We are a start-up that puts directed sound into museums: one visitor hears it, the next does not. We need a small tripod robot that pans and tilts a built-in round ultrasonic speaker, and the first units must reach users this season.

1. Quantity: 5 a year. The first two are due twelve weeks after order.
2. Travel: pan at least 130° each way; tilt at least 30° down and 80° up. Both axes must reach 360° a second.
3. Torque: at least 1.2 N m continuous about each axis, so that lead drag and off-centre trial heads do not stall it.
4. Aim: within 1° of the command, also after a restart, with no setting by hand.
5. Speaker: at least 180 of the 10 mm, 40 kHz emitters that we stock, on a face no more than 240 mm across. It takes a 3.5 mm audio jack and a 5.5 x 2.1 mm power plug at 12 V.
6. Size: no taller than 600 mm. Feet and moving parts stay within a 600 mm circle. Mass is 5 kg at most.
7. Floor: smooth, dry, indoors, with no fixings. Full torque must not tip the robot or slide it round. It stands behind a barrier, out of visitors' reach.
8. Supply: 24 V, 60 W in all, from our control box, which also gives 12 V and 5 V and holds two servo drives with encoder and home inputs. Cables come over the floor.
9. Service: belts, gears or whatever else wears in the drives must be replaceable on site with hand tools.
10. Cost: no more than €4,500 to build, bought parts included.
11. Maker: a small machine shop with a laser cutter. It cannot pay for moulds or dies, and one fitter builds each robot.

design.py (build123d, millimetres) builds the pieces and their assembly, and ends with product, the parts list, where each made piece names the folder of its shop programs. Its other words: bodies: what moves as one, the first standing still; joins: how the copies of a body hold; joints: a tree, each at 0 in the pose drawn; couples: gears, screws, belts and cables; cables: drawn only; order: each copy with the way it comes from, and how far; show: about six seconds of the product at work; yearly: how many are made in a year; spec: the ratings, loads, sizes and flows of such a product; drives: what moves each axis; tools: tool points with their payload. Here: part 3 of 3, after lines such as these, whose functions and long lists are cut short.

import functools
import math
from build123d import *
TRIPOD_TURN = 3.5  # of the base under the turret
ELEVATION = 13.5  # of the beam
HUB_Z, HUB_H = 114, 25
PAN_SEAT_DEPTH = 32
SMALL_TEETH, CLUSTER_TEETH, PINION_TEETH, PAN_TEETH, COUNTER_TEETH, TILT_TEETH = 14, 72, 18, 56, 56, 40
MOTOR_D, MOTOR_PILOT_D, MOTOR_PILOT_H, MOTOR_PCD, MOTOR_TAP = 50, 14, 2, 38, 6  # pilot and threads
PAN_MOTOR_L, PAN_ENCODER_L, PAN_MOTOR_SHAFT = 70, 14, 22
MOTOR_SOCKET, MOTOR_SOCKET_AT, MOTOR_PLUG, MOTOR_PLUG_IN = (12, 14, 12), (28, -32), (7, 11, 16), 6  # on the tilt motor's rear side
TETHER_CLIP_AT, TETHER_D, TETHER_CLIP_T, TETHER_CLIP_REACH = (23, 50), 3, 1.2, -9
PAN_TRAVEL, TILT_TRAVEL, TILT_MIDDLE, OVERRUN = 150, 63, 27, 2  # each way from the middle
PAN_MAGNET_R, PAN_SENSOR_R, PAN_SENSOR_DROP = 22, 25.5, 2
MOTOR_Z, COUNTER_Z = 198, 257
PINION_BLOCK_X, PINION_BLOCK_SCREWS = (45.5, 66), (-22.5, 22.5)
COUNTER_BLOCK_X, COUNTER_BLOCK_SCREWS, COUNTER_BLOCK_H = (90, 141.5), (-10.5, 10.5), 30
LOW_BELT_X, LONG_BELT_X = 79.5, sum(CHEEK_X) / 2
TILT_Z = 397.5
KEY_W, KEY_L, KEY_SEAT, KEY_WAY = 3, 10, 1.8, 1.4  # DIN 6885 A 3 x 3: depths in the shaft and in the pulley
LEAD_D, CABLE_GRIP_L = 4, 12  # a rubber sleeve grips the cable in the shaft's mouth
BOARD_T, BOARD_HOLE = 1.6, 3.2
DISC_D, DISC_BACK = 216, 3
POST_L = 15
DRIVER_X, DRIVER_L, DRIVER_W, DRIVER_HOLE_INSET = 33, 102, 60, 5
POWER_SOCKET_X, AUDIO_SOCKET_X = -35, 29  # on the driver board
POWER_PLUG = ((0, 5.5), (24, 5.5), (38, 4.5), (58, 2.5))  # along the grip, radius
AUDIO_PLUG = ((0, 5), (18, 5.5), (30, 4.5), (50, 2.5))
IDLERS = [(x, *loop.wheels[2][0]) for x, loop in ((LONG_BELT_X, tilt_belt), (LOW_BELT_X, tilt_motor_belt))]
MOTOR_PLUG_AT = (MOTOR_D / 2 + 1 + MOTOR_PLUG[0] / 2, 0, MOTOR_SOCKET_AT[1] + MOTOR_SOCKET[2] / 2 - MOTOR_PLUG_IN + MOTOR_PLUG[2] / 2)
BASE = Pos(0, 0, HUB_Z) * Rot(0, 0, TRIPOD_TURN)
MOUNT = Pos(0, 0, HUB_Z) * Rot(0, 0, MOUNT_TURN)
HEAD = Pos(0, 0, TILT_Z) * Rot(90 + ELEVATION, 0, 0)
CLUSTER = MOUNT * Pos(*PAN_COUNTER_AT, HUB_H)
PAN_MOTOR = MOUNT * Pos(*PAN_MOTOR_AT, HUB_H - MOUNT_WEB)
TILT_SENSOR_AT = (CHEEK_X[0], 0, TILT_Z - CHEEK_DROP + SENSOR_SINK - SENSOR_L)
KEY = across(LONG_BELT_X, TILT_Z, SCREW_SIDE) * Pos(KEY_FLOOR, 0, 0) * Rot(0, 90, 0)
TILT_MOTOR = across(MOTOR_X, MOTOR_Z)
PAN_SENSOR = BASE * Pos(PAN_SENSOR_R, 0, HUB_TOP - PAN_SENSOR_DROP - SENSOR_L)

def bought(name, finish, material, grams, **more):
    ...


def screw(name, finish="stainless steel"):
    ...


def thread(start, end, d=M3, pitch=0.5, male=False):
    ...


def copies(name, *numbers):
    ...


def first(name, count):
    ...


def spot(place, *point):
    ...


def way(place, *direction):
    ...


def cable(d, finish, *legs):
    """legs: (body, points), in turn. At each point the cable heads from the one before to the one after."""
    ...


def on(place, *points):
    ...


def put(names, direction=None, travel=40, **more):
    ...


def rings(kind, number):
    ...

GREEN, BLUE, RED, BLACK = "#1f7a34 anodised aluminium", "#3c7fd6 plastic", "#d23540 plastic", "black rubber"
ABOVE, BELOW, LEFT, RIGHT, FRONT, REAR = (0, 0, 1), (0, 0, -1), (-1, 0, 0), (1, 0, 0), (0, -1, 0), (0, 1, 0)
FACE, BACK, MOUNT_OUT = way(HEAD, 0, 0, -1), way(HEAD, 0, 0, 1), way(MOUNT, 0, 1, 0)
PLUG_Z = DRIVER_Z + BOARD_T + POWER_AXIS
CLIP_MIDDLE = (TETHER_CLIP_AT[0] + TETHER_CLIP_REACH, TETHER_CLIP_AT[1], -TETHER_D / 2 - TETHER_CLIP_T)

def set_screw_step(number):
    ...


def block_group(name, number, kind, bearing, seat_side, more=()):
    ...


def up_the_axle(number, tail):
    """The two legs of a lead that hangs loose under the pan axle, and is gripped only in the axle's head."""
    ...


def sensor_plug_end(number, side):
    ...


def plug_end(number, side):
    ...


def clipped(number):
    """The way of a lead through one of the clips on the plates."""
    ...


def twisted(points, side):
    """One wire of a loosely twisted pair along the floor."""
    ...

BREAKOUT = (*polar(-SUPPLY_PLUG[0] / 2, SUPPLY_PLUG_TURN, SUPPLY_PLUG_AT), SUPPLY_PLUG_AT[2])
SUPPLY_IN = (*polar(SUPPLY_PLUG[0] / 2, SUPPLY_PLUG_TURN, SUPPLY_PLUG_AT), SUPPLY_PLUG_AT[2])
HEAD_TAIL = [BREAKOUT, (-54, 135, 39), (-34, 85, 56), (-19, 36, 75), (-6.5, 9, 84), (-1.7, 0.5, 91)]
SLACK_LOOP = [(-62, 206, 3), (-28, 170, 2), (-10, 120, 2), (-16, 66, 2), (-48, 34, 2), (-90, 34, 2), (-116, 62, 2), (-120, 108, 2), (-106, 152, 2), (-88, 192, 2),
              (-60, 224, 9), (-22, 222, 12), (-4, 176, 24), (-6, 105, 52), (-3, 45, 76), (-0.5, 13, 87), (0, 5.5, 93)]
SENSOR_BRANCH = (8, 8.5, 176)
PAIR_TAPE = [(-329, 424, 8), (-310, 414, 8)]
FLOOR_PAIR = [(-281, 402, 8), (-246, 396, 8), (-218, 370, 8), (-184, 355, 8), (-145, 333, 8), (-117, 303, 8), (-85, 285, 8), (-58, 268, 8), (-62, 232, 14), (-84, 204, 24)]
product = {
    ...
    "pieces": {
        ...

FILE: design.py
        "Deck screw": screw("ISO4762 M3x10"), "End plate screw": screw("ISO4762 M3x10"), "Tilt motor screw": screw("ISO7380 M3x10"),
        **{name: screw("ISO7380 M3x10", "black steel") for name in ("Front screw", "Rear screw", "Retainer screw")},
        "Pan motor screw": screw("ISO7380 M3x10"), "Keeper screw": screw("ISO7380 M3x6", "black steel"), "Post screw": screw("ISO7380 M3x6"), "Driver washer": screw("ISO7089 M3"),
        "Idler nut": screw("ISO10511 M4"), "Idler washer": screw("ISO7089 M4"),
        "Yoke screw": screw("ISO7380 M3x8"), "Array screw": screw("ISO7380 M3x8"), "Driver screw": screw("ISO7380 M3x14"),
        "Keeper washer": bought("large or penny washer ISO7093 M3, 9 x 0.8, zinc steel", "zinc steel", "mild steel", 0.35),
        "Array spacer": bought("aluminium round spacer M3 x 3, plain, outside 6", "plain aluminium", "aluminium", 0.16),
        "Driver spacer": bought("aluminium round spacer M3 x 8, plain, outside 6", "plain aluminium", "aluminium", 0.44),
        "Guard post": bought("brass pillar M3 x 15, tapped through", "brass", "brass", 2.6, threads=[thread((0, 0, 0), (0, 0, POST_L))]),
        "Tether clip": bought("nylon P-clip 3 mm, 10 wide, M4, black", "black plastic", "pa6", 0.5, flexible=True),
        "Power socket": bought("board socket for a 5.5 x 2.1 power plug, 24 V 2.5 A", "black plastic", "pbt", 1.7),
        "Audio socket": bought("shielded audio jack socket for boards 3.5 mm, stereo", "nickel", "pbt", 1.5),
        "Power plug": bought("DC barrel plug 5.5 x 2.1 with moulded grip, 2.5 A", "black plastic", "PVC", 7),
        "Audio plug": bought("audio jack plug 3.5 mm with moulded grip", "black plastic", "PVC", 6),
        "Neck plug": bought("inline cable connector, 4 poles, latching, 3 A, with removable crimp contacts", "black plastic", "pa6", 4),
        "Motor plug": bought("keyed cable plug, 12 poles, 5 A, with removable crimp contacts", "black plastic", "pa6", 1.5),
        "Sensor plug": bought("inline cable connector, 3 poles, latching, 1 A, with removable crimp contacts", "black plastic", "pa6", 0.4),
        "Supply plug": bought("inline cable connector, 2 poles, latching, 3 A", "natural white nylon", "pa6", 0.8),
        "Tether plug": bought("inline push-pull circular connector, shell size 2, 14 poles, mated pair, 6 A", "black plastic", "pa6", 22),
    },
    "bodies": {
        "frame": ["Hub-1"],
        "pan rotor": ["Pan motor shaft-1", "Pan motor pulley-1", "Set screw-1"],
        "pan countershaft": ["Cluster shaft-1", "Cluster pulley-1", "Shaft circlip-1", *first("Small bearing inner ring", 2)],
        "turret": ["Pan pulley-1", "Pan stop pin-1", "Home magnet-1", "Pan axle-1", "Axle liner-1", "Axle grommet-1", "Axle ring-1", "Lock nut-1", "Inner spacer-1",
                   *first("Pan bearing inner ring", 2), "Deck-1", *first("Deck screw", 4), *first("Deck dowel", 3), "End plate-1", *first("End plate screw", 2), "Tilt motor-1", "Motor plug-1",
                   *first("Tilt motor screw", 4), "Front plate-1", "Rear plate-1", *first("Front screw", 14), *first("Rear screw", 18), *first("Neck dowel", 16), *first("Lead clip", 3),
                   *first("Pinion block", 2), *first("Counter block", 2), *first("Cheek", 2), *first("Tilt stop buffer", 4), *copies("Small bearing outer ring", 3, 4, 5, 6),
                   *first("Tilt bearing outer ring", 2), "Tilt motor belt-1", "Tilt belt-1", *[f"Idler {part}-{n}" for part in ("bracket", "stud", "washer", "nut") for n in (1, 2)],
                   "Home switch-2", "Sensor plug-2", "Neck plug-1"],  # these plugs hang in their leads beside the front plate, as the supply plug does over the floor
        "tilt rotor": ["Tilt motor shaft-1", "Coupling-1", "Pinion shaft-1", "Small pulley-1", "Set screw-2", *copies("E-clip", 1, 2), *copies("Small bearing inner ring", 3, 4)],
        "tilt countershaft": ["Counter shaft-1", "Counter pulley-1", "Small pulley-2", *copies("Set screw", 3, 4), *copies("E-clip", 3, 4), *copies("Small bearing inner ring", 5, 6)],
        "idler": ["Idler roller-1"],
        "low idler": ["Idler roller-2"],
        "head": ["Tilt shaft-1", *first("Tilt bearing inner ring", 2), "Tilt pulley-1", "Tilt key-1", "Tilt stop pin-1", "Home magnet-2", "Collar-1",
                 *copies("Set screw", 5, 6), "Cable sleeve-1", "Yoke-1", *first("Yoke screw", 2), "Array board-1", *first("Array spacer", 4), *first("Array screw", 4),
                 *first("Guard post", 4), *first("Post screw", 4), "Driver board-1", *first("Driver spacer", 4), *first("Driver washer", 4), *first("Driver screw", 4),
                 "Power socket-1", "Audio socket-1", "Power plug-1", "Audio plug-1"],
    },
    # Set screws, and all screws in turning or belt-loaded pieces, go in with thread lock of medium strength, which is not listed as a join
    "joins": [
        ["Cluster shaft-1", "Cluster pulley-1", "press"], ["Pan axle-1", "Pan pulley-1", "press"],
        *[[name, shaft, "glue"] for name, shaft in zip(first("Small bearing inner ring", 6), 2 * ["Cluster shaft-1"] + 2 * ["Pinion shaft-1"] + 2 * ["Counter shaft-1"])],  # retaining compound of medium strength
        ["Pan stop pin-1", "Pan pulley-1", "press"], ["Tilt stop pin-1", "Tilt pulley-1", "press"],
        *[[name, "Hub-1", "press"] for name in first("Pan stop buffer", 2)],
        *[[name, cheek, "press"] for name, cheek in zip(first("Tilt stop buffer", 4), copies("Cheek", 1, 1, 2, 2))],
        ["Axle liner-1", "Pan axle-1", "press"], ["Axle grommet-1", "Pan axle-1", "press"],
        *[[name, foot, "press"] for name, foot in zip(first("Foot pad", 3), first("Foot", 3))],
        *[[name, plate, "glue"] for name, plate in zip(first("Lead clip", 3), ("Front plate-1", "Rear plate-1", "Front plate-1"))],
        ["Home magnet-1", "Pan pulley-1", "glue"], ["Home magnet-2", "Tilt pulley-1", "glue"], ["Home switch-1", "Hub-1", "glue"], ["Home switch-2", "Cheek-1", "glue"],
        *[[name, "Hub-1", "press"] for name in first("Mount dowel", 2)],
        *[[name, host, "press"] for name, host in zip(first("Deck dowel", 3), ("Pan pulley-1", "Deck-1", "Deck-1"))],
        *[[name, plate, "press"] for name, plate in zip(first("Neck dowel", 16), 8 * ["Front plate-1"] + 8 * ["Rear plate-1"])],
        ["Coupling-1", "Tilt motor shaft-1", "clamp"], ["Coupling-1", "Pinion shaft-1", "clamp"], ["Cable sleeve-1", "Tilt shaft-1", "press"],
        ["Power socket-1", "Driver board-1", "solder"], ["Audio socket-1", "Driver board-1", "solder"],
        ["Power plug-1", "Power socket-1", "press"], ["Audio plug-1", "Audio socket-1", "press"], ["Motor plug-1", "Tilt motor-1", "press"],  # held by the sockets' contact springs, and pulled out by hand
    ],
    "joints": [
        {"name": "pan", "type": "hinge", "on": "frame", "moves": "turret", "at": [0, 0, HUB_Z + PAN_SEAT_DEPTH / 2], "axis": [0, 0, 1],
         "range": [TRIPOD_TURN - PAN_TRAVEL, TRIPOD_TURN + PAN_TRAVEL]},
        {"name": "tilt", "type": "hinge", "on": "turret", "moves": "head", "at": [LONG_BELT_X, 0, TILT_Z], "axis": [1, 0, 0],
         "range": [TILT_MIDDLE - TILT_TRAVEL - ELEVATION, TILT_MIDDLE + TILT_TRAVEL - ELEVATION]},
        {"name": "pan countershaft", "type": "hinge", "on": "frame", "moves": "pan countershaft", "at": spot(CLUSTER, 0, 0, 0), "axis": [0, 0, 1]},
        {"name": "pan rotor", "type": "hinge", "on": "frame", "moves": "pan rotor", "at": spot(PAN_MOTOR, 0, 0, 0), "axis": [0, 0, 1]},
        {"name": "tilt countershaft", "type": "hinge", "on": "turret", "moves": "tilt countershaft", "at": [COUNTER_BLOCK_X[0], 0, COUNTER_Z], "axis": [1, 0, 0]},
        {"name": "tilt rotor", "type": "hinge", "on": "turret", "moves": "tilt rotor", "at": [PINION_BLOCK_X[0], 0, MOTOR_Z], "axis": [1, 0, 0]},
        {"name": "idler", "type": "hinge", "on": "turret", "moves": "idler", "at": list(IDLERS[0]), "axis": [1, 0, 0]},
        {"name": "low idler", "type": "hinge", "on": "turret", "moves": "low idler", "at": list(IDLERS[1]), "axis": [1, 0, 0]},
    ],
    "couples": [
        {"follows": "pan countershaft", "drive": "pan", "ratio": PAN_TEETH / PINION_TEETH, "between": ["Cluster pulley-1", "Pan pulley-1"], "belt": "Pan belt-1"},
        {"follows": "pan rotor", "drive": "pan countershaft", "between": ["Pan motor pulley-1", "Cluster pulley-1"], "belt": "Pan motor belt-1"},  # 72 teeth to 14; taken from the radii
        {"follows": "tilt countershaft", "drive": "tilt", "ratio": TILT_TEETH / SMALL_TEETH, "between": ["Small pulley-2", "Tilt pulley-1"], "belt": "Tilt belt-1"},
        {"follows": "tilt rotor", "drive": "tilt countershaft", "between": ["Small pulley-1", "Counter pulley-1"], "belt": "Tilt motor belt-1"},  # 56 teeth to 14; taken from the radii
        {"follows": "idler", "drive": "tilt", "between": ["Idler roller-1", "Tilt pulley-1"], "belt": "Tilt belt-1", "crossed": True},  # the belt is open, and the idler runs on its back
        {"follows": "low idler", "drive": "tilt countershaft", "between": ["Idler roller-2", "Counter pulley-1"], "belt": "Tilt motor belt-1", "crossed": True},  # likewise
    ],
    "drives": [
        {"joint": "pan", "by": ["Pan motor-1", "Pan motor shaft-1"], "rated": 2.0, "peak": 3.0, "speed": 360},
        {"joint": "tilt", "by": ["Tilt motor-1", "Tilt motor shaft-1"], "rated": 1.5, "peak": 2.2, "speed": 360},
    ],
    "tools": [{"on": "Array board-1", "at": spot(HEAD, 0, 0, DISC_BACK - BOARD_T), "payload_kg": 0}],
    # The control box at the far end of the tether holds the supplies, two servo drives and a latching stop button that cuts the 24 V and 12 V rails
    # 24 V, 6 A, fused: pan drive, by the first tether plug, to the pan motor; tilt drive, by the second tether plug, the pan axle and the motor plug, to the tilt motor.
    #   The drives limit the motors' currents, and so the torques: pan 2 A and 3 A at peak, through 16 to 1; tilt 2.3 A and 3.4 A, through 11.4 to 1.
    # 24 V, 0.21 A, from the same rail: the tilt brake, in the tilt motor's cable; to be switched on only once the tilt drive holds the head.
    # 5 V, 0.3 A: each encoder in its motor's cable, to its drive; the pan home switch by its sensor plug and the first tether plug,
    #   and the tilt home switch by its sensor plug, the second blue lead and the tilt motor's cable, to the drives' home inputs.
    # 12 V, 2.5 A, fused: the red and black pair, the supply plug and the first blue lead, through both hollow shafts to the driver board's power socket.
    # Audio line: from the second tether plug by the thin white lead, then in the first blue lead to the driver board's audio socket.
    # 40 kHz, 12 V rms, 2.1 A: the driver's full bridge and filter coils, by the red pair in the black sleeve, to the array.
    # Two leads for torsion pass the pan axle, and nothing holds them below it: the motor's twists along its slack loop, the blue one in the loose wires at its end.
    # Each lead is threaded with its crimped contacts bare; these then click into the neck, motor or sensor plug, and come out again with an extractor.
    "cables": [
        cable(LEAD_D, BLUE, *up_the_axle(0, HEAD_TAIL), ("turret", [(2.6, -4.6, 169), (7, -9, 176), (9.3, -16, 185), *clipped(0), (8.5, -16.5, 219), (2, -19, 230), (-10, -26.5, 228), (-16.5, -34, 214),
                                                         (-10, -40, 195), (10, -43, 183), (32, -43, 183), (62, -40, 194), (98, -37, 212), (123, -35, 234), (157, -35, 253)])),
        cable(LEAD_D, BLUE, ("turret", [(165, -34, 263), (186, -26, 287), (198, -18, 314), (197, -10, 345), (186, -4, 376), (170, 0, 394)]),
              ("head", on(HEAD, (153, 0, 0), (147, 0, 0), (122, 0, 0), (115, 0, 1.6), (108, 0, 5.8), (101, 0, 10.3), (94, -1, 12.8), (84, -5, 13.5), (60, -13, 13), (20, -17, 13), (-4, -24, 13), (-13, -42, 18), (-16, -60, 22),
                          (-8, -86, 25), (2, -104, 26)))),
        cable(2, BLUE, ("head", on(HEAD, (2, -104, 26), (5, -116, 27), (14, -119, 28), (16, -109, 30), (4, -99, 29), (DRIVER_X + POWER_SOCKET_X, -DRIVER_W / 2 - POWER_PLUG[-1][0], PLUG_Z)))),
        cable(2.5, BLUE, ("head", on(HEAD, (2, -104, 26), (10, -107, 25), (19, -104, 25), (47, -95, 25), (58, -89, 26), (DRIVER_X + AUDIO_SOCKET_X, -DRIVER_W / 2 - AUDIO_PLUG[-1][0], PLUG_Z)))),
        cable(7, BLACK, ("head", on(HEAD, (19, -104, 25), (47, -95, 25)))),
        cable(LEAD_D, BLUE, ("turret", [SENSOR_BRANCH, (9.3, 16, 185), *clipped(1), (14, 14, 218), (17, 2, 228), (8, -12, 226), (-6, -25, 220),
                                        (-10, -34, 203), (2, -36, 189), (24, -34, 192), (54, -33, 202), (90, -33, 216), sensor_plug_end(1, -1)])),
        cable(10, BLUE, ("turret", [(116, -35, 229), (131, -35, 241)])),
        cable(9, BLACK, ("turret", [(131, -35, 241), (144, -35, 249), (156, -35, 254)])),
        *[cable(1.3, colour, ("turret", [sensor_plug_end(1, 1), (110 + 2 * k, -32, 232), (101 + 2 * k, -26, 229 - 2 * k), (102 + 2 * k, -16, 238), (103 + 1.4 * k, -16, 275),
                                         *[(x + 1.3 * (k - 1), y, z) for x, y, z in (*clipped(2), (121, -6, 350), TILT_SENSOR_AT)]])) for k, colour in enumerate(("#e3c040 plastic", BLACK, RED))],
        cable(LEAD_D, BLACK, *up_the_axle(1, [*plug_end(1, -1), *SLACK_LOOP]),
              ("turret", [(2.6, 4.4, 169), SENSOR_BRANCH, (18, 17, 183), (21, 25, 189), (15, 31, 195), (2, 30, 198), spot(TILT_MOTOR * Pos(*MOTOR_PLUG_AT), 0, 0, MOTOR_PLUG[2] / 2)])),
        cable(2, "white plastic", ("frame", [*plug_end(1, -1), (-68, 196, 18), BREAKOUT])),
        cable(6, BLACK, ("frame", [*plug_end(0, -1), (-98, 108, 8), (-84, 90, 30), spot(PAN_MOTOR, -8, MOTOR_D / 2 - 1, -PAN_MOTOR_L - PAN_ENCODER_L / 2)])),
        cable(TETHER_D, BLACK, ("frame", [spot(PAN_SENSOR, 0, 0, 0), *on(BASE, (PAN_SENSOR_R, 0, 6), (PAN_SENSOR_R, 0, -5), (24, 8, -15), (14, 22, -16)),
                                          *on(MOUNT * Pos(*CLIP_MIDDLE), (2, -17, -3), (0, -8, 0), (0, 0, 0), (0, 8, 0)), sensor_plug_end(0, -1)])),
        cable(TETHER_D, BLACK, ("frame", [sensor_plug_end(0, 1), spot(MOUNT, 12, 98, -30), (-84, 108, 30), *plug_end(0, -1)[::-1]])),
        cable(7, BLACK, ("frame", [*plug_end(0, 1), (-238, 246, 3.5), (-294, 292, 3.5), (-352, 333, 3.5), (-402, 365, 3.5)])),
        cable(6, BLACK, ("frame", [*plug_end(1, 1), (-208, 324, 3), (-255, 354, 3), (-285, 388, 3), (-298, 444, 3), (-301, 490, 3)])),
        cable(2, RED, ("frame", [(-372, 464, 2), (-351, 445, 7), *PAIR_TAPE, *twisted(FLOOR_PAIR[:-1], 1), (-58, 196, 30), (-72, 168, 36), (-96, 150, 24), (-108, 120, 10), (-108, 80, 2),
                                 (-90, 56, 2), (-60, 66, 2), (-48, 110, 8), (-76, 160, 10), (-88, 194, 18), SUPPLY_IN])),
        cable(2, BLACK, ("frame", [(-376, 460, 2), (-353, 441, 5), *PAIR_TAPE, *twisted(FLOOR_PAIR, -1), SUPPLY_IN])),
        cable(10, BLUE, ("frame", PAIR_TAPE)),
        cable(5.5, BLACK, ("head", on(HEAD, (7, 41, 25), (1, 51, 25), (-26, 59, 21), (-66, 58, 14), (-102, 61, 9)))),

        *[cable(2, RED, ("head", on(HEAD, (8 + k, DRIVER_W / 2, 23), (7 + k, 41, 25), (1, 51 + k, 25), (-26, 59 + k, 21), (-66, 58 + k, 14), (-102, 61 + k, 9), (-121 + k, 52, 4), (-129 + 2 * k, 26, -2),
                                    (-121, 5 + k, -5), (-110, 2 * k, -3), (-104, 2 * k, -2)))) for k in (-1, 1)],
    ],
    "order": [
        put("Hub-1"), put("Home switch-1", ABOVE, 20), put(first("Mount dowel", 2), MOUNT_OUT, 15), put(first("Pan stop buffer", 2), ABOVE, 15),
        put(rings("Pan", 1), BELOW, 45), put(["Outer spacer-1", "Inner spacer-1"], BELOW), put(rings("Pan", 2), BELOW, 20),
        put("Bearing retainer-1", BELOW, 15), put(first("Retainer screw", 3), BELOW, 20),
        put(first("Leg", 3), BELOW), put(first("Leg screw", 6), BELOW, 25), put(first("Foot", 3), BELOW, 20), put(first("Foot screw", 6), BELOW, 25), put(first("Foot pad", 3), BELOW, 15),
        {"group": "pan pulley", "steps": [put("Pan pulley-1"), put(["Pan stop pin-1", "Home magnet-1"], BELOW, 15), put("Deck dowel-1", ABOVE, 15), put("Pan axle-1", ABOVE, 70)]},
        put("@pan pulley", ABOVE, 60), put("Axle ring-1", BELOW, 20), put("Lock nut-1", BELOW, 20),
        put("Axle liner-1", BELOW, 15), put("Axle grommet-1", ABOVE, 25),  # with the two leads, threaded up from below
        {"group": "cluster", "steps": [put("Cluster shaft-1"), put("Cluster pulley-1", ABOVE, 25)]},
        {"group": "pan drive", "steps": [
            put("Motor mount-1"), put(rings("Small", 1), ABOVE), put("Counter spacer-1", ABOVE), put(rings("Small", 2), ABOVE, 15),
            put("Keeper washer-1", ABOVE, 10), put("Keeper screw-1", ABOVE, 15), put("@cluster", ABOVE), put("Shaft circlip-1", BELOW, 15),
            put(["Pan motor-1", "Pan encoder-1", "Pan motor shaft-1"], BELOW, 60), put(copies("Pan motor screw", 2, 4), ABOVE, 15),
            put("Pan motor pulley-1", ABOVE, 25), set_screw_step(1), put("Tether clip-1", BELOW, 15), put("Tether clip screw-1", BELOW, 20),
            put("Pan motor belt-1", in_place="wound"), put(copies("Pan motor screw", 1, 3), ABOVE, 15)]},
        put("@pan drive", MOUNT_OUT, 60), put("Clamp plate-1", MOUNT_OUT, 15), put("Mount screw-1", MOUNT_OUT, 60),
        # Each endless pan belt is laid over its pulleys while the first screws are slack; motor or mount is then slid back, and all screws are tightened
        put("Pan belt-1", in_place="wound"), put("Mount screw-2", MOUNT_OUT, 60),
        {"group": "deck", "steps": [put("Deck-1"), put(copies("Deck dowel", 2, 3), ABOVE, 15), put("End plate-1", ABOVE, 15), put(first("End plate screw", 2), BELOW, 20)]},
        put("@deck", ABOVE, 20), put(first("Deck screw", 4), ABOVE, 20),
        put(["Tilt motor-1", "Tilt motor shaft-1"], RIGHT, 30), put(first("Tilt motor screw", 4), LEFT, 20), put("Coupling-1", RIGHT, 25),
        block_group("Pinion block", 1, "Small", 3, LEFT), block_group("Pinion block", 2, "Small", 4, RIGHT),
        block_group("Counter block", 1, "Small", 5, LEFT), block_group("Counter block", 2, "Small", 6, RIGHT),
        block_group("Cheek", 1, "Tilt", 1, LEFT, [put(first("Tilt stop buffer", 2), RIGHT, 10), put("Home switch-2", BELOW, 20)]),
        block_group("Cheek", 2, "Tilt", 2, RIGHT, [put(copies("Tilt stop buffer", 3, 4), LEFT, 10)]),
        {"group": "tilt pulley", "steps": [put("Tilt pulley-1"), put(["Tilt stop pin-1", "Home magnet-2"], LEFT, 20)]},
        {"group": "tilt axis", "steps": [put("Tilt shaft-1"), put("@cheek 1", RIGHT), put("Tilt key-1", path=[way(KEY, 0, 0, KEY_SEAT + 0.1), [30, 0, 0]]),
                                         put("@tilt pulley", RIGHT), set_screw_step(5)]},
        {"group": "countershaft", "steps": [put("Counter shaft-1"), put("Small pulley-2", RIGHT), set_screw_step(4), put("@counter block 1", LEFT), put("E-clip-3", ABOVE, 15),
                                            put("Counter pulley-1", LEFT, 25), set_screw_step(3)]},
        {"group": "pinion", "steps": [put("Pinion shaft-1"), put("@pinion block 1", LEFT), put("E-clip-1", ABOVE, 15), put("@pinion block 2", RIGHT), put("E-clip-2", ABOVE, 15),
                                      put("Small pulley-1", RIGHT, 25), set_screw_step(2)]},
        *[{"group": f"idler {n}", "steps": [put(f"Idler bracket-{n}"), put([f"Idler stud-{n}", f"Idler roller-{n}"], LEFT, 20),
                                            put(f"Idler washer-{n}", RIGHT, 15), put(f"Idler nut-{n}", RIGHT, 20)]} for n in (1, 2)],
        {"group": "rear plate", "steps": [put("Rear plate-1"), put([*copies("Neck dowel", *range(9, 17)), "Lead clip-2"], FRONT, 15)]},
        {"group": "front plate", "steps": [put("Front plate-1"), put([*first("Neck dowel", 8), *copies("Lead clip", 1, 3)], REAR, 15)]},
        put("@pinion", RIGHT, 30), put("@rear plate", REAR, 20), put(first("Rear screw", 6), REAR, 20),
        put("@countershaft", FRONT, 60), put(copies("Rear screw", 7, 8), REAR, 20), put("@tilt axis", FRONT, 60), put(copies("Rear screw", 11, 12), REAR, 20),
        put("Tilt belt-1", in_place="wound"), put("Tilt motor belt-1", in_place="wound"),  # endless belts, passed slack over the shafts' free ends
        put("@counter block 2", RIGHT, 20), put("E-clip-4", ABOVE, 15), put(copies("Rear screw", 9, 10), REAR, 20),
        put("@cheek 2", RIGHT, 25), put("Collar-1", RIGHT, 15), set_screw_step(6), put(copies("Rear screw", 13, 14), REAR, 20),
        put("@idler 1", RIGHT, 30), put("@idler 2", RIGHT, 60), put(copies("Rear screw", 15, 16, 17, 18), REAR, 20),
        put("@front plate", FRONT, 20), put(first("Front screw", 14), FRONT, 20),
        {"group": "driver", "steps": [put("Driver board-1"), put(["Power socket-1", "Audio socket-1"], BACK, 15)]},
        {"group": "array", "steps": [put("Array board-1"), put(first("Guard post", 4), FACE, 20), put(first("Post screw", 4), BACK, 15)]},
        {"group": "head", "steps": [put("Yoke-1"), put(first("Driver spacer", 4), BACK, 15), put("@driver", BACK, 20), put(first("Driver washer", 4), BACK, 10), put(first("Driver screw", 4), BACK, 25),
                                    put(first("Array spacer", 4), FACE, 10), put("@array", FACE, 20), put(first("Array screw", 4), FACE, 20)]},
        put("@head", LEFT, 30), put(first("Yoke screw", 2), BACK, 20), put(["Power plug-1", "Audio plug-1"], way(HEAD, 0, -1, 0), 20),
        put("Cable sleeve-1", RIGHT, 20), put(["Neck plug-1", "Sensor plug-2"], FRONT, 20), put("Motor plug-1", RIGHT, 15), put("Sensor plug-1", BELOW, 20),
        put([*first("Tether plug", 2), "Supply plug-1"], ABOVE, 20),
    ],
    "show": [
        {"move": {"pan": 80, "tilt": 25}, "seconds": 1.2}, {"light": True, "seconds": 0.4}, {"move": {"pan": 150, "tilt": -30}, "seconds": 1.1},
        {"move": {"pan": 20, "tilt": 70}, "seconds": 1.3}, {"move": {"pan": -120, "tilt": -10}, "seconds": 1.4}, {"move": {"pan": 0, "tilt": 0}, "seconds": 1.2},
    ],
    "spec": {"grams": 4500, "volts": 24, "watts": 60},
}
